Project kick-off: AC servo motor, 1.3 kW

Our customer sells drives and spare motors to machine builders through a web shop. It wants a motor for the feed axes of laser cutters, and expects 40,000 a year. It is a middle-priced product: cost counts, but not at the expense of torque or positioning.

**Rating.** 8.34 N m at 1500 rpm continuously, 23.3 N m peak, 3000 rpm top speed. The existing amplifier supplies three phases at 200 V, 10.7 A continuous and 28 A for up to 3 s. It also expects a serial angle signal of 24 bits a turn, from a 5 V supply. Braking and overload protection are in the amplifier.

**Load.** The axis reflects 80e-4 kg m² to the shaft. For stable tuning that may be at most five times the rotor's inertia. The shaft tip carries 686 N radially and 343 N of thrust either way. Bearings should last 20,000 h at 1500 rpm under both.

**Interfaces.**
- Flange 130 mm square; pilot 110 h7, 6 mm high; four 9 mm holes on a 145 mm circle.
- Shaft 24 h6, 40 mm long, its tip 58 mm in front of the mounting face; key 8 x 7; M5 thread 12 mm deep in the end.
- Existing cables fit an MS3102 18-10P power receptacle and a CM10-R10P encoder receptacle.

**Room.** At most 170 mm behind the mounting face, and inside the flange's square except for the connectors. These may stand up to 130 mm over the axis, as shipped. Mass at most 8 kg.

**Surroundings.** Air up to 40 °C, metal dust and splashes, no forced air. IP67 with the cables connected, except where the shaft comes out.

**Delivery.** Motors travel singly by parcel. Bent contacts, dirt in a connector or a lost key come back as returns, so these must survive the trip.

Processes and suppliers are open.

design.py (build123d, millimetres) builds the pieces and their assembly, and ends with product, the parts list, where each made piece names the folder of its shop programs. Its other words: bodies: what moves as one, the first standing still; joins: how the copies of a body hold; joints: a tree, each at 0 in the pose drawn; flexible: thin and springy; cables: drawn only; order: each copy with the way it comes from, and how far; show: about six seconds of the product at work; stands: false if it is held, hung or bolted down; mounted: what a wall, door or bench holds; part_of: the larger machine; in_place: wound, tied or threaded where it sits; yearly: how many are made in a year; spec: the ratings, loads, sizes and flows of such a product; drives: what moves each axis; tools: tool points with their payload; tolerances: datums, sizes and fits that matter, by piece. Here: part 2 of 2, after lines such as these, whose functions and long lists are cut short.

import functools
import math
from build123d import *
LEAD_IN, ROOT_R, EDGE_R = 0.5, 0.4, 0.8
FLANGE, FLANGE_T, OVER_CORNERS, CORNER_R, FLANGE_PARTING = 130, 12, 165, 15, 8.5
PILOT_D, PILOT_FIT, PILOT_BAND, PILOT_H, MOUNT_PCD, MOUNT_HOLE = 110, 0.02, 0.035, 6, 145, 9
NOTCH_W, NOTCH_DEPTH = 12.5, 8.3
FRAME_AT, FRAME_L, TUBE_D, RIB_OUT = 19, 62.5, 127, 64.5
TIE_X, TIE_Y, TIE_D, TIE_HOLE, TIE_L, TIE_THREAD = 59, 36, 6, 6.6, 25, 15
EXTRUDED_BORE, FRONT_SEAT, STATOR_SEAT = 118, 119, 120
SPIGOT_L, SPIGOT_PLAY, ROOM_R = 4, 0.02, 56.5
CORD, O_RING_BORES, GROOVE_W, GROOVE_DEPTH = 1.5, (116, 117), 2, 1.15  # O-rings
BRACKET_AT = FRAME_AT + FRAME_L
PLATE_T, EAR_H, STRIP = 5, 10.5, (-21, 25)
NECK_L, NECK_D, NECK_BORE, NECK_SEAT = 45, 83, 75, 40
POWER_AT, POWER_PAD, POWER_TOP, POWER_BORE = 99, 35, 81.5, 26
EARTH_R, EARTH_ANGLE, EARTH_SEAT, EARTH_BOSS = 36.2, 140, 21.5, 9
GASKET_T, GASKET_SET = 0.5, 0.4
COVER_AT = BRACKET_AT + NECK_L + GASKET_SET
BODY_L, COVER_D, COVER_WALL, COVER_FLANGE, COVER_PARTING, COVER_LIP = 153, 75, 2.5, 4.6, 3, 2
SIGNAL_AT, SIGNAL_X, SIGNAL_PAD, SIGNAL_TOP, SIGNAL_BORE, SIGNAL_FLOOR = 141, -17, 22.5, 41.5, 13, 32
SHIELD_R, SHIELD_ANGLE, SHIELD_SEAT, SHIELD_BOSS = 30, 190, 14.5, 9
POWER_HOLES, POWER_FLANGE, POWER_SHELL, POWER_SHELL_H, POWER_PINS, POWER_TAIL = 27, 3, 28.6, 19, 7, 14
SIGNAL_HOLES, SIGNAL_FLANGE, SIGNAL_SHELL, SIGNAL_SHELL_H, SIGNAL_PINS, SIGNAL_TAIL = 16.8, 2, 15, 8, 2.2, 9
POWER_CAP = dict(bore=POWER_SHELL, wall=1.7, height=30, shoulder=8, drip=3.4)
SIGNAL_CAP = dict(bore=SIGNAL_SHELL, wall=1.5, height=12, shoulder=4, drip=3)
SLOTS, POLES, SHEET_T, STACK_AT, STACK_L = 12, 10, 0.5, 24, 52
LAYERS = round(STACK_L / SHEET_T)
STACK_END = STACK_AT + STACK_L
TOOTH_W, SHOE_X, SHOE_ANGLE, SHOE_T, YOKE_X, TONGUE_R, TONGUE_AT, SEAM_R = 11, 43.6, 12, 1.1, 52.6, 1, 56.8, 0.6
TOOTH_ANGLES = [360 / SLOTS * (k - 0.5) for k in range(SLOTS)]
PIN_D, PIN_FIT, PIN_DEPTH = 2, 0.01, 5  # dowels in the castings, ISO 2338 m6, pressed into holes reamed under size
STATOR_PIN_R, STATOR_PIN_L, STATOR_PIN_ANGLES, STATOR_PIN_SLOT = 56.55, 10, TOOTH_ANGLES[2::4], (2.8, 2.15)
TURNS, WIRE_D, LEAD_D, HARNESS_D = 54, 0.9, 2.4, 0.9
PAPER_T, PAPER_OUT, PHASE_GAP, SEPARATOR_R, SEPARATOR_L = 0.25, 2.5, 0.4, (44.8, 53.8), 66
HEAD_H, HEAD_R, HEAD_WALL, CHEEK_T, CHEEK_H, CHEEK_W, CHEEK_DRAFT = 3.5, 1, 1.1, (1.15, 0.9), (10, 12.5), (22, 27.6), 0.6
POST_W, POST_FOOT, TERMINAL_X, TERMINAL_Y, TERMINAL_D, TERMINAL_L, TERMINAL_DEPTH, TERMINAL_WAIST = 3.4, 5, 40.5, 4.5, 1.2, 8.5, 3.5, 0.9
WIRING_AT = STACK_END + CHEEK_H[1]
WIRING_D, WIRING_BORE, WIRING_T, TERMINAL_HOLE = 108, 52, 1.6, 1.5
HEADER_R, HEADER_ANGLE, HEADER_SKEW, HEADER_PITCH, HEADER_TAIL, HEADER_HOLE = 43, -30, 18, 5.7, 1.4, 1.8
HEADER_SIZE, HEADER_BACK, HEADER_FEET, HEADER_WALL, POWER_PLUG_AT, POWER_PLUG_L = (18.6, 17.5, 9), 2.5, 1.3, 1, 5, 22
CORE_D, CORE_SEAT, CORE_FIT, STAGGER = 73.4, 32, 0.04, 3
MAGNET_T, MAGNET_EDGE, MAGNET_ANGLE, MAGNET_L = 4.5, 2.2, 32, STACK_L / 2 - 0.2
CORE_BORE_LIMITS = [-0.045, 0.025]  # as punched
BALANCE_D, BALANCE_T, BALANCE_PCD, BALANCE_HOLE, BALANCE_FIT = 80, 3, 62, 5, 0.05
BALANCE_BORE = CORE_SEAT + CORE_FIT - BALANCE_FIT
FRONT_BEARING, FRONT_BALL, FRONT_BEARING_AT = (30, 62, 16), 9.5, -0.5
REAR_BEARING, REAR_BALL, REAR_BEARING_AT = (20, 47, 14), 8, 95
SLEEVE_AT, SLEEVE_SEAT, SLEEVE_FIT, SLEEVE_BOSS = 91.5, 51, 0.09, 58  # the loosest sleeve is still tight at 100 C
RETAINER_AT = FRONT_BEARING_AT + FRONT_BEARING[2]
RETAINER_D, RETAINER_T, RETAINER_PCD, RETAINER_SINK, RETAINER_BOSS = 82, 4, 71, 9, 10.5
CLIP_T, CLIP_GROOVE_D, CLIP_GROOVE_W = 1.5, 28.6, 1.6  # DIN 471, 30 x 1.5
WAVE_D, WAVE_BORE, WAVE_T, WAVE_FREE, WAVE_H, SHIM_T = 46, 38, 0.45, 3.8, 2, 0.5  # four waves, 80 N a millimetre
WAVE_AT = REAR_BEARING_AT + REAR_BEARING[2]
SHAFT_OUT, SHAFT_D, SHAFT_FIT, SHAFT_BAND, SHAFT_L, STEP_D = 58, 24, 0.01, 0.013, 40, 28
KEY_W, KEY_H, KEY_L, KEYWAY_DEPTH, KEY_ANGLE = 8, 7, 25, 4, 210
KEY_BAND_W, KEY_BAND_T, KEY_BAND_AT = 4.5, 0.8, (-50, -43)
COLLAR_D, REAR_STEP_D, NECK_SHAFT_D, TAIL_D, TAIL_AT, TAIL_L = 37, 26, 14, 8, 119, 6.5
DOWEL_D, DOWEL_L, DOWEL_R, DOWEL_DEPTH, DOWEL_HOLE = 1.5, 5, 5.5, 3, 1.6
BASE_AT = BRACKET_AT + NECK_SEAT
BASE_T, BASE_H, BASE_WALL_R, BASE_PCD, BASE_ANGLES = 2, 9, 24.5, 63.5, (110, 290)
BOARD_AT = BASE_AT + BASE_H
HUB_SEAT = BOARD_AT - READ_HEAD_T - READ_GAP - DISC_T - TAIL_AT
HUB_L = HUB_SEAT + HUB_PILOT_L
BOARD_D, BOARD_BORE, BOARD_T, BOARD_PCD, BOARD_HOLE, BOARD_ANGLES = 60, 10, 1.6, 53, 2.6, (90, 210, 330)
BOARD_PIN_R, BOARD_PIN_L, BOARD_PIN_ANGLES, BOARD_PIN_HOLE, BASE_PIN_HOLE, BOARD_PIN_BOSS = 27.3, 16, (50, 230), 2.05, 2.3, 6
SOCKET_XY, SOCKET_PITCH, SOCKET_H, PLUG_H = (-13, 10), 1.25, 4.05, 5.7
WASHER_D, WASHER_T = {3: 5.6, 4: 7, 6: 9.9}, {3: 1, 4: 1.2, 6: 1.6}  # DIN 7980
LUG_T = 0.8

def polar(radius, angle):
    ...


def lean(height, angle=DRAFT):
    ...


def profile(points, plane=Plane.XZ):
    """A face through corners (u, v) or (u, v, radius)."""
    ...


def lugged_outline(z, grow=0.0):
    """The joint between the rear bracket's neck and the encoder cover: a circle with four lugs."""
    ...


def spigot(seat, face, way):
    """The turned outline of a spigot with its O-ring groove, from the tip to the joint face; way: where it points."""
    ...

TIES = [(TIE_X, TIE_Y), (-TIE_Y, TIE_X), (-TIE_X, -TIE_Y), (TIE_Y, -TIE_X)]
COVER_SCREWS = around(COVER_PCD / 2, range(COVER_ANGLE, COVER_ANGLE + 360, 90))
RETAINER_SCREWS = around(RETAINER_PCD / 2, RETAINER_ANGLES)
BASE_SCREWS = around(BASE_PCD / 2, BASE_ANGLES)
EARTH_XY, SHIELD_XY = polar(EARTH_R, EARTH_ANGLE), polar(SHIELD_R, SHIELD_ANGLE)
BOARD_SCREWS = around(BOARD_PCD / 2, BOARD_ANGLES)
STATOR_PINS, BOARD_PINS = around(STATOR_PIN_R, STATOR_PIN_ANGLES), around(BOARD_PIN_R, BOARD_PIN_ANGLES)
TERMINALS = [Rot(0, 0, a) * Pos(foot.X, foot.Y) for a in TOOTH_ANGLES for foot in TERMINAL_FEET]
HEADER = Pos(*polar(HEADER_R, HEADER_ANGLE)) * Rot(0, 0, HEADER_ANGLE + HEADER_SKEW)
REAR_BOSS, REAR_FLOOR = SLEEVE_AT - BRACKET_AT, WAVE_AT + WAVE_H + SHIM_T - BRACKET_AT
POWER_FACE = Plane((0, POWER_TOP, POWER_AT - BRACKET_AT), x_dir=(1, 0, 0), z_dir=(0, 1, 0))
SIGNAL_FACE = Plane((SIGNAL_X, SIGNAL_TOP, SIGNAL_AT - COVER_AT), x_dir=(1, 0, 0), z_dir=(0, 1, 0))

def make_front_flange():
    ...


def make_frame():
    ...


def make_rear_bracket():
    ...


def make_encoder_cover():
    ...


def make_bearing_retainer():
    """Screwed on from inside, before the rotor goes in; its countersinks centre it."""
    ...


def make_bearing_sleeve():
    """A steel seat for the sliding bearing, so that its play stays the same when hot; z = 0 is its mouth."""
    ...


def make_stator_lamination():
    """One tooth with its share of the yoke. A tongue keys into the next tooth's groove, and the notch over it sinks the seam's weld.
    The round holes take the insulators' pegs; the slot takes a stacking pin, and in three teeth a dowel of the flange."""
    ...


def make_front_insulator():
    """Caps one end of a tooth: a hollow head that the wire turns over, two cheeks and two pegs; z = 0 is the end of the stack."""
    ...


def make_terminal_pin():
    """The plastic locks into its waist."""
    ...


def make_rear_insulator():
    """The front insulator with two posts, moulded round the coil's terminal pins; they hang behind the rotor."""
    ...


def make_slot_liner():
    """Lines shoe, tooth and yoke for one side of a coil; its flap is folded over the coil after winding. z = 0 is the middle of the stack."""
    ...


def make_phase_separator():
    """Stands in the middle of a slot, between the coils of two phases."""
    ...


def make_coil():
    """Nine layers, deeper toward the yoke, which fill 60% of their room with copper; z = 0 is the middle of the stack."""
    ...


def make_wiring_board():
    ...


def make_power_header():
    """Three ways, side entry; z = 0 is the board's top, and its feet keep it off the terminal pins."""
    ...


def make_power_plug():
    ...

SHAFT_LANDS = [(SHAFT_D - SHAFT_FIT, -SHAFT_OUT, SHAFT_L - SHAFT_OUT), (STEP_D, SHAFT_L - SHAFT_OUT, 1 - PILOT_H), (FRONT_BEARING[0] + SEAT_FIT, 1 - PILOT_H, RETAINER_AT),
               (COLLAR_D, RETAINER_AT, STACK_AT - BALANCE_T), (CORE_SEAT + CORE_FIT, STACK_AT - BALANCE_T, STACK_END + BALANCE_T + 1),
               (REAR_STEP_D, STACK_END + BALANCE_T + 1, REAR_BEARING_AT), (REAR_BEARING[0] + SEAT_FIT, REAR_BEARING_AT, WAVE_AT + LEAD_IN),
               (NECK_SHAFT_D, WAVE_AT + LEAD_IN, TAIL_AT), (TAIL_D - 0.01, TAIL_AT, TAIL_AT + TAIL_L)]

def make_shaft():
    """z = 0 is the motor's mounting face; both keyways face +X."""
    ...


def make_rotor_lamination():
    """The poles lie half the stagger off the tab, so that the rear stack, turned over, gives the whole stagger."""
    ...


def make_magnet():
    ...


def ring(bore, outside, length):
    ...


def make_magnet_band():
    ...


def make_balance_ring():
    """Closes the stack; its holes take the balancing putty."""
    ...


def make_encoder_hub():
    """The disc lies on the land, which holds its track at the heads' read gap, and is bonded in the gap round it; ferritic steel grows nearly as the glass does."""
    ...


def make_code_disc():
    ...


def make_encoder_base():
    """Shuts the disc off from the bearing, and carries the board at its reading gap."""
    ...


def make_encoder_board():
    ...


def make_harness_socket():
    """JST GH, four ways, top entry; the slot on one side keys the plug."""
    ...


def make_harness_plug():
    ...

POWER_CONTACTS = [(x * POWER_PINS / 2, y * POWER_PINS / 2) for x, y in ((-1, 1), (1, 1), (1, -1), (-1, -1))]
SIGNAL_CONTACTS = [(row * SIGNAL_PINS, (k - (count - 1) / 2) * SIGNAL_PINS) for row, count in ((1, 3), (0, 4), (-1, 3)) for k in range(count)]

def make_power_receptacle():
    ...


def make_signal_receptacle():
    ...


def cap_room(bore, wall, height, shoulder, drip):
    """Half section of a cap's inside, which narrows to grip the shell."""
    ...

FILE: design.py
def cap(bore, wall, height, shoulder, drip):
    r = bore / 2 + wall
    with BuildPart() as part:
        revolve(profile([(0, 0), (r, 0), (r - lean(height, 0.6), height - bore / 9, shoulder), (drip * 1.1, height - 0.3, drip), (drip * 0.3, height + drip * 0.6, drip * 0.5), (0, height + drip * 0.6)]), Axis.Z)
        revolve(profile(cap_room(bore, wall, height, shoulder, drip)), Axis.Z, mode=Mode.SUBTRACT)
    return part.part


def make_power_cap():
    return cap(**POWER_CAP)


def make_signal_cap():
    return cap(**SIGNAL_CAP)


def pad_gasket(pad, holes, hole_d, bore):
    with BuildPart() as part:
        with BuildSketch():
            RectangleRounded(pad - 0.5, pad - 0.5, (pad - holes) / 2 - 0.5)
            Circle(bore / 2, mode=Mode.SUBTRACT)
            with GridLocations(holes, holes, 2, 2):
                Circle(hole_d / 2, mode=Mode.SUBTRACT)
        extrude(amount=GASKET_T)
    return part.part


def make_power_gasket():
    return pad_gasket(POWER_PAD, POWER_HOLES, 3.4, POWER_BORE - 1)


def make_signal_gasket():
    return pad_gasket(SIGNAL_PAD, SIGNAL_HOLES, 3, SIGNAL_BORE)


def make_cover_gasket():
    with BuildPart() as part:
        with BuildSketch():
            add(lugged_outline(0, -0.2))
            Circle(NECK_BORE / 2 + LEAD_IN, mode=Mode.SUBTRACT)
            with Locations(COVER_SCREWS):
                Circle(3.4 / 2, mode=Mode.SUBTRACT)
        extrude(amount=GASKET_T)
    return part.part


# ---------------------------------------------------------------- standard parts

def socket_screw(d, length):
    """ISO 4762, with a knurled head."""
    head, key, grooves = {3: (5.5, 2.5, 20), 6: (10, 5, 30)}[d]
    with BuildPart() as part:
        revolve(profile([(0, -length), (d * 0.4, -length), (d / 2, d / 10 - length), (d / 2, 0), (head / 2, 0), (head / 2, d * 0.9), (head * 0.45, d), (0, d)]), Axis.Z)
        with BuildSketch(Plane.XY.offset(d)):
            RegularPolygon(key / 2, 6, major_radius=False)
        extrude(amount=-0.55 * d, mode=Mode.SUBTRACT)
        with BuildSketch(Plane.XY.offset(d / 8)):
            with PolarLocations(head / 2, grooves):
                Rectangle(d / 20, d / 20, rotation=45)
        extrude(amount=d, mode=Mode.SUBTRACT)
    return part.part


def sunk_screw(d, length):
    """ISO 10642; z = 0 is the top of its head."""
    head, key = 2.24 * d, {4: 2.5}[d]
    with BuildPart() as part:
        revolve(profile([(0, -length), (d * 0.4, -length), (d / 2, d / 10 - length), (d / 2, (d - head) / 2), (head / 2, 0), (0, 0)]), Axis.Z)
        with BuildSketch():
            RegularPolygon(key / 2, 6, major_radius=False)
        extrude(amount=-0.45 * d, mode=Mode.SUBTRACT)
    return part.part


def pan_screw(d, length):
    """ISO 7045, and ISO 7049 for plastics."""
    head, height = {2.2: (4, 1.8), 2.5: (5, 2.1), 3: (5.6, 2.4), 4: (8, 3.1)}[d]
    with BuildPart() as part:
        revolve(profile([(0, -length), (d * 0.4, -length), (d / 2, d / 8 - length), (d / 2, 0), (head / 2, 0), (head / 2, height, height * 0.55), (0, height)]), Axis.Z)
        with Locations((0, 0, height)):
            for turn in (0, 90):
                Box(head / 2, d / 5, height * 1.2, rotation=(0, 0, turn), mode=Mode.SUBTRACT)
    return part.part


def spring_washer(d):
    """DIN 7980, pressed flat."""
    with BuildPart() as part:
        add(ring(d + 0.1, WASHER_D[d], WASHER_T[d]))
        Box(d, d / 12, d, align=(Align.MIN, Align.CENTER, Align.CENTER), mode=Mode.SUBTRACT)
    return part.part


def inner_ring(size, ball, count):
    """With the balls."""
    bore, outside, width = size
    pitch = (bore + outside) / 4
    land = pitch - ball * 0.3
    with BuildPart() as part:
        revolve(profile([(bore / 2, 0, 1), (land, 0), (land, width), (bore / 2, width, 1)]), Axis.Z)
        with Locations((0, 0, width / 2)), PolarLocations(pitch, count, start_angle=180 / count):
            Sphere(ball / 2)
    return part.part


def outer_ring(size, ball):
    """With both seals."""
    bore, outside, width = size
    pitch, rim = (bore + outside) / 4, outside / 2
    lip, land = pitch - ball * 0.3 + 0.05, pitch + ball * 0.3
    with BuildPart() as part:
        revolve(profile([(lip, 0.5), (land, 0.5), (land, 0), (rim, 0, 1), (rim, width, 1), (land, width), (land, width - 0.5), (lip, width - 0.5),
                         (lip, width - 1.5), (land, width - 1.5), (land, 1.5), (lip, 1.5)]), Axis.Z)
        with Locations((0, 0, width / 2)):
            Torus(pitch, ball / 2 + 0.02, mode=Mode.SUBTRACT)
    return part.part


def make_circlip():
    with BuildPart() as part:
        with BuildSketch():
            with Locations((-0.8, 0)):
                Circle(CLIP_GROOVE_D / 2 + 2.7)
            with Locations((CLIP_GROOVE_D / 2 + 2, 0)):
                RectangleRounded(6, 12, 2)
                with GridLocations(0, 7, 1, 2):
                    Circle(1, mode=Mode.SUBTRACT)
                Rectangle(12, 2.5, mode=Mode.SUBTRACT)
            Circle(CLIP_GROOVE_D / 2, mode=Mode.SUBTRACT)
        extrude(amount=CLIP_T)
    return part.part


def make_wave_washer():
    """Four waves; it stands 0.2 higher than its room."""
    outside, rise, crest = WAVE_D, WAVE_H + 0.2 - WAVE_T, (WAVE_D + WAVE_BORE) / 4
    wave = [(crest * k / 8, rise / 2 * (1 - math.cos(math.pi * k / 4))) for k in range(-10, 11)]
    with BuildPart() as part:
        with BuildSketch(Plane.XZ):
            with BuildLine():
                below, above = Spline(wave), Spline([(u, v + WAVE_T) for u, v in wave])
                Line(below @ 0, above @ 0)
                Line(below @ 1, above @ 1)
            make_face()
        extrude(amount=outside, both=True)
        with Locations((0, 0, -1)):
            add(ring(WAVE_BORE, outside, 2 * WAVE_H + 1), mode=Mode.INTERSECT)
    return part.part


def o_ring(bore):
    with BuildPart() as part:
        Torus((bore + CORD) / 2, CORD / 2)
    return part.part


def dowel(d, length):
    """ISO 2338."""
    with BuildPart() as part:
        Cylinder(d / 2, length, align=(Align.CENTER, Align.CENTER, Align.MIN))
        chamfer(part.edges().filter_by(GeomType.CIRCLE), d / 10)
    return part.part


def make_key():
    with BuildPart() as part:
        Box(KEY_H, KEY_W, KEY_L, align=(Align.MIN, Align.CENTER, Align.MIN))
        chamfer(part.edges().filter_by(Axis.Z), 0.3)
    return part.part


def make_key_band():
    """Stretched round the shaft and the key."""
    top, radius = SHAFT_D / 2 - KEYWAY_DEPTH + KEY_H, SHAFT_D / 2
    touch = math.degrees(math.atan2(KEY_W / 2, top) + math.acos(radius / math.hypot(top, KEY_W / 2)))
    with BuildSketch() as inside:
        with BuildLine():
            ThreePointArc(polar(radius, touch), (-radius, 0), polar(radius, -touch))
            Polyline(polar(radius, touch), (top, KEY_W / 2), (top, -KEY_W / 2), polar(radius, -touch))
        make_face()
    with BuildPart() as part:
        with BuildSketch():
            add(inside.sketch)
            offset(amount=KEY_BAND_T)
            add(inside.sketch, mode=Mode.SUBTRACT)
        extrude(amount=KEY_BAND_W)
    return part.part


def ring_lug(d, barrel):
    """A crimped ring terminal; its barrel points along +X and ends 3 d from the screw."""
    with BuildPart() as part:
        with BuildSketch():
            Circle(d * 0.95)
            Rectangle(2 * d, barrel * 0.8, align=(Align.MIN, Align.CENTER))
            Circle(d / 2 + 0.15, mode=Mode.SUBTRACT)
        extrude(amount=LUG_T)
        with BuildSketch(Plane.YZ.offset(1.75 * d)):
            with Locations((0, barrel / 2)):
                Circle(barrel / 2)
        extrude(amount=1.25 * d)
    return part.part


# ---------------------------------------------------------------- assembly

MOTOR = Plane((0, 0, FLANGE / 2), x_dir=(0, 1, 0), z_dir=(1, 0, 0)).location
OVER = Rot(180, 0, 0)


def at(z, xy=(0, 0), turn=0):
    return MOTOR * Pos(*xy, z) * Rot(0, 0, turn)


def square(pitch):
    return [Pos(x * pitch / 2, y * pitch / 2) for x in (-1, 1) for y in (-1, 1)]


POWER_SEAT = at(BRACKET_AT) * POWER_FACE.location * Pos(0, 0, GASKET_SET)
SIGNAL_SEAT = at(COVER_AT) * SIGNAL_FACE.location * Pos(0, 0, GASKET_SET)
SQUEEZE = (GASKET_T - GASKET_SET) / 2
EARTH_LUG = at(BRACKET_AT + EARTH_SEAT, EARTH_XY, EARTH_ANGLE + 90) * OVER
SHIELD_LUG = at(COVER_AT + SHIELD_SEAT, SHIELD_XY, SHIELD_ANGLE - 90) * OVER
POWER_PLUG = at(WIRING_AT + WIRING_T) * HEADER
PLUG = at(BOARD_AT + BOARD_T + 1, SOCKET_XY)
MAGNET_ROWS = [(STACK_AT + STACK_L / 4, STAGGER / 2), (STACK_END - STACK_L / 4, -STAGGER / 2)]
MAGNET_PLACES = [(z, KEY_ANGLE + skew + 360 / POLES * k) for z, skew in MAGNET_ROWS for k in range(POLES)]

if __name__ == "__main__":
    tooth, coil, disc, magnet = make_stator_lamination(), make_coil(), make_rotor_lamination(), make_magnet()
    front_insulator, rear_insulator, liner, separator = make_front_insulator(), make_rear_insulator(), make_slot_liner(), make_phase_separator()
    terminal, stator_pin, board_pin = make_terminal_pin(), dowel(PIN_D, STATOR_PIN_L), dowel(PIN_D, BOARD_PIN_L)
    balance_ring, key_band = make_balance_ring(), make_key_band()
    tie_screw, tie_washer, small_washer = socket_screw(TIE_D, TIE_L), spring_washer(TIE_D), spring_washer(3)
    retainer_screw, cover_screw = sunk_screw(4, 12), socket_screw(3, 12)
    power_screw, signal_screw, base_screw, board_screw = pan_screw(3, 10), pan_screw(2.5, 6), pan_screw(3, 8), pan_screw(2.2, 6.5)
    tie_seats = [at(NOTCH_DEPTH, xy) * OVER for xy in TIES] + [at(BRACKET_AT + EAR_H, xy) for xy in TIES]
    cover_seats = [at(COVER_AT + COVER_FLANGE, xy) for xy in COVER_SCREWS]
    power_seats = [POWER_SEAT * place * Pos(0, 0, POWER_FLANGE) for place in square(POWER_HOLES)]
    assembly = Compound(children=[
        at(0) * make_front_flange(),  # Front flange-1
        at(FRAME_AT) * make_frame(),  # Frame-1
        at(BRACKET_AT) * make_rear_bracket(),  # Rear bracket-1
        at(COVER_AT) * make_encoder_cover(),  # Encoder cover-1
        at(FRAME_AT + GROOVE_W / 2) * o_ring(O_RING_BORES[0]),  # Front O-ring-1
        at(BRACKET_AT - GROOVE_W / 2) * o_ring(O_RING_BORES[1]),  # Rear O-ring-1
        *[seat * tie_washer for seat in tie_seats],  # Frame washer
        *[seat * Pos(0, 0, WASHER_T[TIE_D]) * tie_screw for seat in tie_seats],  # Frame screw
        *[at(STACK_AT + SHEET_T * n, turn=a) * tooth for a in TOOTH_ANGLES for n in range(LAYERS)],  # Stator lamination
        *[at(FRAME_AT + SPIGOT_L - PIN_DEPTH, xy) * stator_pin for xy in STATOR_PINS],  # Stator dowel
        *[at(STACK_AT, turn=a) * OVER * front_insulator for a in TOOTH_ANGLES],  # Front insulator
        *[at(STACK_END, turn=a) * rear_insulator for a in TOOTH_ANGLES],  # Rear insulator
        *[at(STACK_END + CHEEK_H[0] - TERMINAL_DEPTH) * place * terminal for place in TERMINALS],  # Terminal pin
        *[at(STACK_AT + STACK_L / 2, turn=a) * side * liner for a in TOOTH_ANGLES for side in (Pos(), OVER)],  # Slot liner
        *[at(STACK_AT + STACK_L / 2, turn=a) * coil for a in TOOTH_ANGLES],  # Coil
        *[at(STACK_AT + STACK_L / 2, turn=a + 180 / SLOTS) * separator for a in TOOTH_ANGLES[1::2]],  # Phase separator
        at(WIRING_AT) * make_wiring_board(),  # Wiring board-1
        POWER_PLUG * make_power_header(),  # Power header-1
        POWER_PLUG * make_power_plug(),  # Power plug-1
        at(0, turn=KEY_ANGLE) * make_shaft(),  # Shaft-1
        at(-SHAFT_OUT, turn=KEY_ANGLE) * Pos(SHAFT_D / 2 - KEYWAY_DEPTH, 0) * make_key(),  # Key-1
        *[at(z, turn=KEY_ANGLE) * key_band for z in KEY_BAND_AT],  # Key band
        *[at(STACK_AT + SHEET_T * n, turn=KEY_ANGLE) * disc for n in range(LAYERS // 2)],  # Rotor lamination
        *[at(STACK_AT + SHEET_T * (n + 1), turn=KEY_ANGLE) * OVER * disc for n in range(LAYERS // 2, LAYERS)],  # Rotor lamination
        *[at(z, turn=a) * magnet for z, a in MAGNET_PLACES],  # Magnet
        at(STACK_AT) * make_magnet_band(),  # Magnet band-1
        *[at(z, turn=KEY_ANGLE) * OVER * balance_ring for z in (STACK_AT, STACK_END + BALANCE_T)],  # Balance ring
        at(FRONT_BEARING_AT) * inner_ring(FRONT_BEARING, FRONT_BALL, 9),  # Front bearing inner ring-1
        at(FRONT_BEARING_AT) * outer_ring(FRONT_BEARING, FRONT_BALL),  # Front bearing outer ring-1
        at(FRONT_BEARING_AT - CLIP_T) * make_circlip(),  # Circlip-1
        at(RETAINER_AT) * make_bearing_retainer(),  # Bearing retainer-1
        *[at(RETAINER_AT + RETAINER_T - 0.02, xy) * retainer_screw for xy in RETAINER_SCREWS],  # Retainer screw
        at(SLEEVE_AT) * make_bearing_sleeve(),  # Bearing sleeve-1
        at(REAR_BEARING_AT) * inner_ring(REAR_BEARING, REAR_BALL, 8),  # Rear bearing inner ring-1
        at(REAR_BEARING_AT) * outer_ring(REAR_BEARING, REAR_BALL),  # Rear bearing outer ring-1
        at(WAVE_AT - 0.1) * make_wave_washer(),  # Wave washer-1
        at(WAVE_AT + WAVE_H) * ring(36, 45, SHIM_T),  # Shim-1
        EARTH_LUG * ring_lug(4, 4),  # Earth lug-1
        EARTH_LUG * Pos(0, 0, LUG_T) * spring_washer(4),  # Earth washer-1
        EARTH_LUG * Pos(0, 0, LUG_T + WASHER_T[4]) * pan_screw(4, 8),  # Earth screw-1
        POWER_SEAT * Pos(0, 0, SQUEEZE - GASKET_T) * make_power_gasket(),  # Power gasket-1
        POWER_SEAT * make_power_receptacle(),  # Power receptacle-1
        *[seat * small_washer for seat in power_seats + cover_seats],  # Small washer
        *[seat * Pos(0, 0, WASHER_T[3]) * power_screw for seat in power_seats],  # Power receptacle screw
        POWER_SEAT * Pos(0, 0, POWER_FLANGE) * make_power_cap(),  # Power cap-1
        at(BASE_AT) * make_encoder_base(),  # Encoder base-1
        SHIELD_LUG * ring_lug(3, 2.4),  # Shield lug-1
        *[at(BASE_AT + BASE_T, xy) * base_screw for xy in BASE_SCREWS],  # Base screw
        SHIELD_LUG * Pos(0, 0, LUG_T + WASHER_T[3]) * base_screw,  # Base screw-3
        at(TAIL_AT - DOWEL_DEPTH, polar(DOWEL_R, KEY_ANGLE)) * dowel(DOWEL_D, DOWEL_L),  # Hub dowel-1
        at(TAIL_AT, turn=KEY_ANGLE) * make_encoder_hub(),  # Encoder hub-1
        at(TAIL_AT + HUB_SEAT) * make_code_disc(),  # Code disc-1
        at(TAIL_AT + HUB_L) * small_washer,  # Small washer-9
        SHIELD_LUG * Pos(0, 0, LUG_T) * small_washer,  # Small washer-10
        at(TAIL_AT + HUB_L + WASHER_T[3]) * cover_screw,  # Hub screw-1
        *[at(BASE_AT - PIN_DEPTH, xy) * board_pin for xy in BOARD_PINS],  # Board dowel
        at(BOARD_AT) * make_encoder_board(),  # Encoder board-1
        *[at(BOARD_AT + BOARD_T, xy) * board_screw for xy in BOARD_SCREWS],  # Board screw
        at(BOARD_AT + BOARD_T, SOCKET_XY) * make_harness_socket(),  # Harness socket-1
        PLUG * make_harness_plug(),  # Harness plug-1
        at(COVER_AT + SQUEEZE - GASKET_T) * make_cover_gasket(),  # Cover gasket-1
        *[seat * Pos(0, 0, WASHER_T[3]) * cover_screw for seat in cover_seats],  # Cover screw
        SIGNAL_SEAT * Pos(0, 0, SQUEEZE - GASKET_T) * make_signal_gasket(),  # Signal gasket-1
        SIGNAL_SEAT * make_signal_receptacle(),  # Signal receptacle-1
        *[SIGNAL_SEAT * place * Pos(0, 0, SIGNAL_FLANGE) * signal_screw for place in square(SIGNAL_HOLES)],  # Signal receptacle screw
        SIGNAL_SEAT * Pos(0, 0, SIGNAL_FLANGE) * make_signal_cap(),  # Signal cap-1
    ])


def copies(name, count, first=1):
    return [f"{name}-{n}" for n in range(first, first + count)]


def point(place, *xyz):
    return [round(v, 2) for v in (place * Pos(*xyz)).position]


def wire(d, finish, *stops):
    """A lead through stops (place, point, direction), each given in its place's coordinates."""
    return {"d": d, "finish": finish, "through": [["housing", point(place, *xyz), [round(v, 3) for v in Plane(place).from_local_coords(Vector(way).normalized()) - place.position]] for place, xyz, way in stops]}


REAR, FRONT, UP = [1, 0, 0], [-1, 0, 0], [0, 0, 1]


def put(names, way=None, travel=30):
    return {"put": [names] if isinstance(names, str) else names, **({"from": way, "travel": travel} if way else {})}


TEETH = [copies("Stator lamination", LAYERS, k * LAYERS + 1) for k in range(SLOTS)]
CORE, MAGNETS = copies("Rotor lamination", LAYERS), copies("Magnet", 2 * POLES)
PACKS, SEPARATORS = (CORE[:LAYERS // 2], CORE[LAYERS // 2:]), copies("Phase separator", SLOTS // 2)
BLACK, CASTING, LAMINATION = "#16171a paint", "aluminium A380", "electrical steel M400-50A"
FRONT_BEARING_NAME, REAR_BEARING_NAME = "ball bearing 6206-2RS C3, 30 x 62 x 16", "ball bearing 6204-2RS, 20 x 47 x 14"

# All coils are wound alike, each from one of its pins to the other, and are wrapped and soldered there.
winding = [wire(WIRE_D, "copper", (at(STACK_END + CHEEK_H[0], turn=a), (SHOE_X + 2.5, y, -0.2), (-1, 0, 0.5)), (at(STACK_END + CHEEK_H[0], turn=a), (TERMINAL_X + TERMINAL_D / 2, y, 1), (-1, 0, 0)))
           for a in TOOTH_ANGLES for y in (-TERMINAL_Y, TERMINAL_Y)]
DOWN, OUT = (0, 0, -1), (0, 0, 1)


def level_stop(radius, angle, z, heading, rise=0):
    """A stop on a circle round the axis; heading is measured from the radius."""
    return MOTOR, (*polar(radius, angle), z), (*polar(1, angle + heading), rise)


def phase_lead(colour, contact, way, radius, bend):
    """From its crimp in the plug, a quarter round the room and up the pedestal; the arc is slack enough to plug in with the bracket held 30 off."""
    (x, y), z = POWER_CONTACTS[contact], HEADER_FEET + HEADER_SIZE[2] / 2
    return wire(LEAD_D, colour + " plastic", (POWER_PLUG, (way * HEADER_PITCH, POWER_PLUG_AT + POWER_PLUG_L, z), (0, 1, 0)), level_stop(radius, 35, WIRING_AT + WIRING_T + z, 92),
                level_stop(radius - 1, bend, POWER_AT - y - 2 * (y < 0), 90), (POWER_SEAT, (x, y, -POWER_TAIL - 10 - 3 * (1 - way)), OUT), (POWER_SEAT, (x, y, -POWER_TAIL), OUT))


def harness_wire(colour, contact, way):
    """From its solder cup, once round the cover, so that the plug is reached with the cover held off."""
    (x, y), w, z = SOCKET_XY, way * SOCKET_PITCH, BODY_L - 6
    loop = [((x - 8 + w, 6), (0, -1)), ((-5, -13 + w), (1, 0)), ((14 - w, 6), (0, 1)), ((0, 24 - w), (-1, 0))]
    return wire(HARNESS_D, colour + " plastic", (SIGNAL_SEAT, (*SIGNAL_CONTACTS[contact - 1], -SIGNAL_TAIL), DOWN), *[(MOTOR, (*xy, z), (*heading, 0)) for xy, heading in loop],
                (MOTOR, (x + w, y + 5, z - 2), (0, -1, -0.4)), (PLUG, (w, 0, PLUG_H), DOWN))


EARTH_RUN = WIRING_AT + 11
power = [
    phase_lead("red", 0, 0, 44.5, 77), phase_lead("white", 1, 1, 49, 70), phase_lead("blue", 2, -1, 40, 63),
    wire(LEAD_D, "green plastic", (EARTH_LUG, (12, 0, 2), (1, 0, 0)), (EARTH_LUG, (19.6, 7.6, 3.5), (0, 1, 0.1)), level_stop(52.5, 153, EARTH_RUN, -103), level_stop(48, 115, EARTH_RUN, -90),
         (POWER_SEAT, (*POWER_CONTACTS[3], -POWER_TAIL - 10), OUT), (POWER_SEAT, (*POWER_CONTACTS[3], -POWER_TAIL), OUT)),
]
signal = [
    harness_wire("black", 9, -1.5), harness_wire("red", 4, -0.5), harness_wire("light blue", 1, 0.5), harness_wire("white", 2, 1.5),
    wire(HARNESS_D, "green plastic", (SHIELD_LUG, (9, 0, 1.2), (1, 0, 0)), (SIGNAL_SEAT, (*SIGNAL_CONTACTS[9], -SIGNAL_TAIL - 6), OUT), (SIGNAL_SEAT, (*SIGNAL_CONTACTS[9], -SIGNAL_TAIL), OUT)),
]

product = {
    "name": "AC servo motor 1.3 kW, 130 mm flange",
    "yearly": 40000,
    "pieces": {
        # Pilot, joint faces, seats and lug seats are masked and stay bright; one finish is named for each housing
        "Front flange": {"folder": "front_flange", "material": CASTING, "finish": BLACK},
        "Frame": {"folder": "frame", "material": "aluminium 6063-T6", "finish": BLACK},
        "Rear bracket": {"folder": "rear_bracket", "material": CASTING, "finish": BLACK},
        "Encoder cover": {"folder": "encoder_cover", "material": CASTING, "finish": BLACK},
        "Bearing retainer": {"folder": "bearing_retainer", "material": "structural steel S355", "finish": "zinc steel"},
        "Stator lamination": {"folder": "stator_lamination", "material": LAMINATION, "finish": "steel"},
        "Front insulator": {"folder": "front_insulator", "material": "PPS-GF40", "finish": "#e6e0cf plastic"},
        "Rear insulator": {"folder": "rear_insulator", "material": "PPS-GF40", "finish": "#e6e0cf plastic"},
        "Wiring board": {"folder": "wiring_board", "material": "FR4", "finish": "green plastic"},
        "Bearing sleeve": {"folder": "bearing_sleeve", "material": "steel C45", "finish": "steel"},
        "Shaft": {"folder": "shaft", "material": "steel C45", "finish": "steel"},
        "Rotor lamination": {"folder": "rotor_lamination", "material": LAMINATION, "finish": "steel"},
        "Balance ring": {"folder": "balance_ring", "material": "stainless steel 304", "finish": "stainless steel"},
        "Encoder hub": {"folder": "encoder_hub", "material": "stainless steel 430", "finish": "stainless steel"},
        "Encoder base": {"folder": "encoder_base", "material": "PPS-GF40", "finish": "black plastic"},
        "Encoder board": {"folder": "encoder_board", "material": "FR4", "finish": "green plastic"},
        "Power cap": {"folder": "power_cap", "material": "TPE", "finish": "glossy black plastic"},
        "Signal cap": {"folder": "signal_cap", "material": "TPE", "finish": "glossy black plastic"},
        "Power gasket": {"folder": "power_gasket", "material": "rubber NBR", "finish": "black rubber"},
        "Signal gasket": {"folder": "signal_gasket", "material": "rubber NBR", "finish": "black rubber"},
        "Cover gasket": {"folder": "cover_gasket", "material": "rubber NBR", "finish": "black rubber"},
        "Coil": {"bought": f"enamelled copper winding wire {WIRE_D} mm, class F, {TURNS} turns", "material": "copper", "finish": "copper", "grams": 49},
        "Slot liner": {"bought": f"aramid slot insulating paper {STACK_L + 2 * PAPER_OUT:g} x {PAPER_T}, class H, from the roll", "material": "aramid paper", "finish": "#efe8d2 plastic", "grams": 0.4},
        "Phase separator": {"bought": f"aramid insulating paper strip 9 x {PAPER_T}", "material": "aramid paper", "finish": "#efe8d2 plastic", "grams": 0.15},
        "Terminal pin": {"bought": f"bobbin terminal pin {TERMINAL_D} x {TERMINAL_L}, waisted for moulding in, silver plated", "material": "brass C260", "finish": "silver"},
        "Magnet": {"bought": f"NdFeB arc magnet N45UH, crowned, 21 x 26 x {MAGNET_T}", "material": "neodymium", "finish": "nickel", "grams": 15.6},
        "Magnet band": {"bought": "glass-fibre banding tape with epoxy, 0.3 mm", "material": "glass fibre", "finish": "#c9c08a plastic", "grams": 8},
        "Front bearing inner ring": {"bought": FRONT_BEARING_NAME, "material": "bearing steel 100Cr6", "finish": "steel", "grams": 100},
        "Front bearing outer ring": {"bought": FRONT_BEARING_NAME, "material": "bearing steel 100Cr6", "finish": "steel", "grams": 100},
        "Rear bearing inner ring": {"bought": REAR_BEARING_NAME, "material": "bearing steel 100Cr6", "finish": "steel", "grams": 52},
        "Rear bearing outer ring": {"bought": REAR_BEARING_NAME, "material": "bearing steel 100Cr6", "finish": "steel", "grams": 54},
        "Circlip": {"bought": "circlip DIN 471 30 x 1.5", "material": "spring steel", "finish": "blackened steel", "flexible": True},
        "Wave washer": {"bought": f"wave spring washer {WAVE_BORE} x {WAVE_D} x {WAVE_T}, free height {WAVE_FREE}, 145 N at {WAVE_H}", "material": "spring steel", "finish": "blackened steel", "flexible": True},
        "Shim": {"bought": "shim ring DIN 988 36 x 45 x 0.5", "material": "spring steel", "finish": "steel"},
        "Front O-ring": {"bought": f"ORING {O_RING_BORES[0]:g}x{CORD}"},
        "Rear O-ring": {"bought": f"ORING {O_RING_BORES[1]:g}x{CORD}"},
        "Key": {"bought": "parallel key 8 x 7 x 25, JIS B 1301", "material": "steel C45", "finish": "steel"},
        "Key band": {"bought": "rubber band 4.5 x 0.8", "material": "rubber NR", "finish": "#c47a2e rubber"},
        "Code disc": {"bought": "chrome-on-glass encoder code disc 42 x 14 x 1", "material": "glass", "finish": "chrome", "grams": 3},
        "Power receptacle": {"bought": "power connector, receptacle CE05-2A18-10PD, 4 pins, 500 V 23 A", "material": "aluminium", "finish": "#1b1c1e paint", "grams": 32},
        "Signal receptacle": {"bought": "encoder connector, receptacle CM10-R10P, 10 pins, 3 A", "material": "zinc", "finish": "#1b1c1e paint", "grams": 12},
        "Power header": {"bought": "connector socket, Mega-Fit side-entry header, 3 ways, 600 V 23 A, 120 C grade", "material": "LCP", "finish": "black plastic", "grams": 3},
        "Power plug": {"bought": "connector plug, Mega-Fit with crimp contacts, 3 ways, 600 V 23 A, 120 C grade", "material": "PA6-GF30 V0", "finish": "black plastic", "grams": 4},
        "Harness socket": {"bought": "connector socket JST BM04B-GHS, 4 ways, 1 A", "material": "PA6", "finish": "white plastic"},
        "Harness plug": {"bought": "connector plug JST GHR-04V, 4 ways, 1 A", "material": "PA6", "finish": "white plastic"},
        "Earth lug": {"bought": "earth ring terminal M4, 2 mm2", "material": "copper", "finish": "tin"},
        "Shield lug": {"bought": "earth ring terminal M3, 0.3 mm2", "material": "copper", "finish": "tin"},
        "Frame screw": {"bought": f"ISO4762 M{TIE_D}x{TIE_L}", "finish": "zinc steel"},
        # Spring washers come captive on their screws; they are listed and put on their own
        "Frame washer": {"bought": "spring washer DIN 7980 6", "material": "spring steel", "finish": "zinc steel"},
        "Earth washer": {"bought": "spring washer DIN 7980 4", "material": "spring steel", "finish": "zinc steel"},
        "Small washer": {"bought": "spring washer DIN 7980 3", "material": "spring steel", "finish": "zinc steel"},
        "Retainer screw": {"bought": "ISO10642 M4x12", "finish": "zinc steel"},
        "Cover screw": {"bought": "ISO4762 M3x12", "finish": "zinc steel"},
        "Hub dowel": {"bought": f"ISO2338 {DOWEL_D}x{DOWEL_L}"},
        "Stator dowel": {"bought": f"ISO2338 {PIN_D}x{STATOR_PIN_L}"},
        "Board dowel": {"bought": f"ISO2338 {PIN_D}x{BOARD_PIN_L}"},
        "Hub screw": {"bought": "ISO4762 M3x12", "finish": "zinc steel"},
        "Earth screw": {"bought": "ISO7045 M4x8", "finish": "zinc steel"},
        "Power receptacle screw": {"bought": "ISO7045 M3x10", "finish": "zinc steel"},
        "Signal receptacle screw": {"bought": "ISO7045 M2.5x6", "finish": "zinc steel"},
        "Base screw": {"bought": "ISO7045 M3x8", "finish": "zinc steel"},
        "Board screw": {"bought": "TAPPING 2.2x6.5", "finish": "zinc steel"},
    },
    "bodies": {
        "housing": ["Front flange-1"],
        "rotor": ["Shaft-1", "Key-1", *copies("Key band", 2), *CORE, *MAGNETS, "Magnet band-1", *copies("Balance ring", 2), "Front bearing inner ring-1",
                  "Rear bearing inner ring-1", "Circlip-1", "Encoder hub-1", "Code disc-1", "Hub dowel-1", "Small washer-9", "Hub screw-1"],
    },
    "joins": [
        # Laminations are stacked and bonded by their varnish in the die, which delivers whole stacks; they are put one by one
        *[[a, b, "glue"] for stack in (*TEETH, *PACKS) for a, b in zip(stack, stack[1:])],
        # The teeth are closed on a mandrel and laser welded down each seam into one ring; the middle lamination is named
        *[[TEETH[k - 1][LAYERS // 2], TEETH[k][LAYERS // 2], "weld"] for k in range(SLOTS)],
        # The heated frame is shrunk over the ring, 0.09 tight, with retaining compound. Above 85 C the fit only centres the ring and passes its heat;
        # the torque goes through three dowels into the flange, 140 N each at the peak. Each tooth's first lamination is named
        *[[stack[0], "Frame-1", "glue"] for stack in TEETH],
        *[[name, "Front flange-1", "press"] for name in (*copies("Stator dowel", 3), "Front bearing outer ring-1")],
        *[[name, "Rear bracket-1", "press"] for name in (*copies("Board dowel", 2), "Bearing sleeve-1")],
        # Impregnating varnish bonds insulators, liners, coils and separators.
        *[[f"Slot liner-{2 * k + n}", other, "glue"] for k in range(SLOTS) for n in (1, 2) for other in (TEETH[k][LAYERS // 2], f"Coil-{k + 1}")],
        *[[name, f"Slot liner-{4 * k - 1}", "glue"] for k, name in enumerate(SEPARATORS, 1)],
        *[[f"{end} insulator-{k + 1}", other, "glue"] for k in range(SLOTS) for end, n in (("Front", 0), ("Rear", -1)) for other in (TEETH[k][n], f"Coil-{k + 1}")],
        *[[f"Rear insulator-{k // 2 + 1}", name, "overmould"] for k, name in enumerate(copies("Terminal pin", 2 * SLOTS))],
        *[[name, "Wiring board-1", "solder"] for name in (*copies("Terminal pin", 2 * SLOTS), "Power header-1")],
        ["Power plug-1", "Power header-1", "press"],  # the plug latches; its latch is left undrawn
        *[["Shaft-1", name, "press"] for name in (*CORE, *copies("Balance ring", 2), "Front bearing inner ring-1", "Rear bearing inner ring-1")],
        # Each magnet is bonded to its whole pack; the middle lamination is named
        *[[name, CORE[LAYERS // 4 + LAYERS // 2 * (k // POLES)], "glue"] for k, name in enumerate(MAGNETS)],
        *[["Magnet band-1", name, "tie"] for name in MAGNETS],
        ["Key-1", "Shaft-1", "press"],  # a transition fit, N9 on h9, drawn size on size
        ["Hub dowel-1", "Shaft-1", "press"],
        # Thread locker; the retainer screws, tightened to 1.5 N m, end in blind holes.
        ["Hub screw-1", "Shaft-1", "glue"],
        *[[name, "Front flange-1", "glue"] for name in copies("Retainer screw", 3)],
        *[[name, "Rear bracket-1", "glue"] for name in copies("Base screw", 2)],
        *[[name, "Encoder cover-1", "glue"] for name in copies("Signal receptacle screw", 4)],
        *[[name, "Shaft-1", "tie"] for name in copies("Key band", 2)],
        ["Code disc-1", "Encoder hub-1", "glue"],
        ["Harness socket-1", "Encoder board-1", "solder"],
        ["Harness plug-1", "Harness socket-1", "press"],  # the plug latches; its latch is left undrawn
        ["Power cap-1", "Power receptacle-1", "press"],
        ["Signal cap-1", "Signal receptacle-1", "press"],
    ],
    "joints": [{"name": "shaft", "type": "hinge", "on": "housing", "moves": "rotor", "at": point(MOTOR, 0, 0, STACK_AT + STACK_L / 2), "axis": FRONT}],
    # Two parallel paths of 108 turns a phase, with the magnets at 100 C, give 9.5 N m at 10.7 A (0.89 N m/A) and 24 N m at 28 A in the air gap.
    # 3000 rpm is 18000 degrees a second; the cold winding then induces 178 V.
    "drives": [{"joint": "shaft", "by": ["Coil-1", "Magnet-1"], "rated": 8.34, "peak": 23.3, "speed": 18000, "brake": False}],
    "tools": [{"on": "Shaft-1", "at": point(MOTOR, 0, 0, -SHAFT_OUT), "payload_kg": 70}],
    # Power rail: from the separate amplifier, three phases, 200 V, 10.7 A rated and 28 A peak; power receptacle A, B, C, by 2 mm2 class F leads
    #   and the power plug to the wiring board's layers U, V, W, through the coils to its star layer. Contact D is earth, to its own screw in the rear bracket.
    #   The sequence U, V, W turns the shaft forward: anticlockwise, seen from the load.
    #   The peak lasts 3 s at most; the amplifier limits it and trips on overload, and the fuses are in its supply.
    # Encoder rail: from the amplifier, 5 V, 0.1 A at most; signal receptacle 4 (+5 V) and 9 (0 V), by the harness to the board, which makes 3.3 V.
    #   Angle, pole position, motor data and temperature leave on the serial pair, contacts 1 and 2. Contact 10 earths the shield to the cover.
    # There is no brake and no fan; the stop circuit (torque off, dynamic braking) is in the amplifier.
    "cables": winding + power + signal,
    "order": [
        # The pins stand in the mould, and the rear insulator comes out of it with them.
        *[{"group": f"insulator {k}", "steps": [put(copies("Terminal pin", 2, 2 * k - 1)), put(f"Rear insulator-{k}", FRONT, 10)]} for k in range(1, SLOTS + 1)],
        *[{"group": f"tooth {k + 1}", "steps": [
            put(stack[0]), *[put(name, REAR, 10) for name in stack[1:]],
            put(f"Front insulator-{k + 1}", FRONT), put(f"@insulator {k + 1}", REAR),
            *[put(f"Slot liner-{2 * k + n}", [0, *polar(1, TOOTH_ANGLES[k] + side)], 15) for n, side in ((1, 90), (2, -90))], {"put": [f"Coil-{k + 1}"], "in_place": "wound"}]} for k, stack in enumerate(TEETH)],
        {"group": "wiring", "steps": [put("Wiring board-1"), put("Power header-1", REAR, 10)]},
        # The shrinking fixture holds the ring by its stacking slots, with the header at its angle to the frame's screw ports.
        {"group": "stator", "steps": [
            put("@tooth 1"), *[put(f"@tooth {k + 1}", REAR, 80) for k in range(1, SLOTS)], put(SEPARATORS, REAR, 75), put("@wiring", REAR), put("Frame-1", FRONT, 80)]},
        *[{"group": f"pack {k}", "steps": [put(pack[0]), *[put(name, REAR, 10) for name in pack[1:]]]} for k, pack in enumerate(PACKS, 1)],
        {"group": "rotor", "steps": [
            put("Shaft-1"), put("Balance ring-1", REAR, 110), put("@pack 1", REAR, 110), put("@pack 2", REAR, 110),
            put("Balance ring-2", REAR, 60),
            *[put(name, [0, *polar(1, a)], 10) for name, (_, a) in zip(MAGNETS, MAGNET_PLACES)], {"put": ["Magnet band-1"], "in_place": "wound"},
            put(["Rear bearing inner ring-1", "Rear bearing outer ring-1"], REAR, 40), put("Hub dowel-1", REAR, 12)]},
        # The receptacle comes with its leads, plug and lug, which pass down the pedestal while the bracket is open.
        {"group": "bracket", "steps": [
            put("Rear bracket-1"), put("Bearing sleeve-1", FRONT, 40), put(copies("Board dowel", 2), REAR),
            put("Power gasket-1", UP), put("Power receptacle-1", UP), put(copies("Small washer", 4), UP), put(copies("Power receptacle screw", 4), UP, 40),
            put("Earth lug-1", FRONT), put("Earth washer-1", FRONT), put("Earth screw-1", FRONT, 40), put("Shim-1", FRONT, 40), put("Wave washer-1", FRONT, 40), put("Rear O-ring-1", FRONT, 10)]},
        {"group": "board", "steps": [put("Encoder board-1"), put("Harness socket-1", REAR, 10)]},
        {"group": "cover", "steps": [
            put("Encoder cover-1"), put("Signal gasket-1", UP), put("Signal receptacle-1", UP), put(copies("Signal receptacle screw", 4), UP),
            put("Shield lug-1", FRONT), put("Small washer-10", FRONT), put("Base screw-3", FRONT), put("Cover gasket-1", FRONT, 10)]},
        put("Front flange-1"), put(copies("Stator dowel", 3), REAR), put("Front O-ring-1", REAR, 15),
        put(["Front bearing inner ring-1", "Front bearing outer ring-1"], REAR), put("Bearing retainer-1", REAR), put(copies("Retainer screw", 3), REAR),
        # A tube through the flange's hole bears the inner ring while the rotor is pressed in.
        put("@rotor", REAR, 90), put("Circlip-1", FRONT, 60),
        # The shaft stands between centres, and the stator comes down on the guided ram of a press, which takes the magnets' pull.
        put("@stator", REAR, 120), put(copies("Frame washer", 4), FRONT), put(copies("Frame screw", 4), FRONT, 40),
        # The power plug hangs on the bracket's leads and is fitted with the bracket held off; it is put on its own
        put("Power plug-1", [0, *polar(1, HEADER_ANGLE + HEADER_SKEW + 90)], 12),
        put("@bracket", REAR, 60), put(copies("Frame washer", 4, 5), REAR, 50), put(copies("Frame screw", 4, 5), REAR, 60),
        put("Encoder base-1", REAR), put(copies("Base screw", 2), REAR), put("Encoder hub-1", REAR), put("Small washer-9", REAR), put("Hub screw-1", REAR),
        # The disc is centred on its track to 0.003 under a camera while the shaft turns, and its glue is then cured by light.
        # Its chrome faces the board; a depth gauge on the base's posts checks its height to 0.25 each way, for the read gap.
        put("Code disc-1", REAR, 10),
        # The dowels place the board's heads within 0.1 of the track. With the rotor locked by direct current through two phases,
        # the pole angle is written to the board's memory; then a turn against a master encoder writes its correction table.
        put("@board", REAR), put(copies("Board screw", 3), REAR),
        # The plug hangs on the cover's harness and is fitted with the cover held off; it is put on its own
        put("Harness plug-1", REAR, 10),
        put("@cover", REAR), put(copies("Small washer", 4, 5), REAR), put(copies("Cover screw", 4), REAR, 40),
        put("Key-1", FRONT), {"put": copies("Key band", 2), "in_place": "wound"}, put(["Power cap-1", "Signal cap-1"], UP),
    ],
    "show": [{"move": {"shaft": 90}, "seconds": 0.8}, {"move": {"shaft": -180}, "seconds": 1.2}, {"move": {"shaft": 1080}, "seconds": 3, "steady": True}, {"move": {"shaft": 1440}, "seconds": 1.2}],
    "tolerances": {
        "Front flange": {"features": [{"at": [spigot(FRONT_SEAT, FRAME_AT, 1)[1][0], 0, FRAME_AT + SPIGOT_L - 1], "size": "js6"},
                                      {"at": [(PILOT_D - PILOT_FIT) / 2, 0, -PILOT_H / 2], "size": [round(PILOT_FIT - PILOT_BAND, 3), PILOT_FIT]}]},
        "Rear bracket": {"features": [{"at": [spigot(STATOR_SEAT, 0, -1)[1][0], 0, 1 - SPIGOT_L], "size": "js6"},
                                      {"at": [SLEEVE_SEAT / 2, 0, (REAR_BOSS + REAR_FLOOR) / 2], "size": "JS7"}]},
        "Frame": {"features": [{"at": [seat / 2, 0, z], "size": "JS7"} for seat, z in ((FRONT_SEAT, SPIGOT_L - 1), (STATOR_SEAT, FRAME_L / 2))]},
        "Bearing sleeve": {"features": [{"at": [(SLEEVE_SEAT + SLEEVE_FIT) / 2, 0, (REAR_FLOOR - REAR_BOSS) / 2], "size": "js7"}]},
        # The output end, the front bearing's seat and the core's seat
        "Shaft": {"features": [{"at": [-d / 2, 0, (start + end) / 2], "size": size}
                               for (d, start, end), size in zip(SHAFT_LANDS[::2], ([round(SHAFT_FIT - SHAFT_BAND, 3), SHAFT_FIT], "js6", "js6"))]},
        "Rotor lamination": {"features": [{"at": [-CORE_SEAT / 2, 0, SHEET_T / 2], "size": CORE_BORE_LIMITS}]},
        "Balance ring": {"features": [{"at": [BALANCE_BORE / 2, 0, BALANCE_T / 2], "size": "JS7"}]},
    },
    "stands": False,
    "mounted": ["Front flange-1"],
    "part_of": "feed axis of a laser cutter",
    "spec": {
        # IP67 holds with the cables plugged in and leaves out the shaft's opening, which has no lip seal
        "grams": 7100, "volts": 200, "watts": 1300, "ip": 67, "size": [SHAFT_OUT + BODY_L, FLANGE, None],
        "mates": [["Front flange-1", f"PCD {MOUNT_PCD}"], ["Shaft-1", "M5"]],
        "loads": [{"on": "Shaft-1", "newtons": 686, "way": [0, 0, -1], "at": point(MOTOR, 0, 0, -SHAFT_OUT)},
                  {"on": "Shaft-1", "newtons": 343, "way": REAR, "at": point(MOTOR, 0, 0, -SHAFT_OUT)}, {"joint": "shaft", "newton_metres": 23.3}],
    },
}
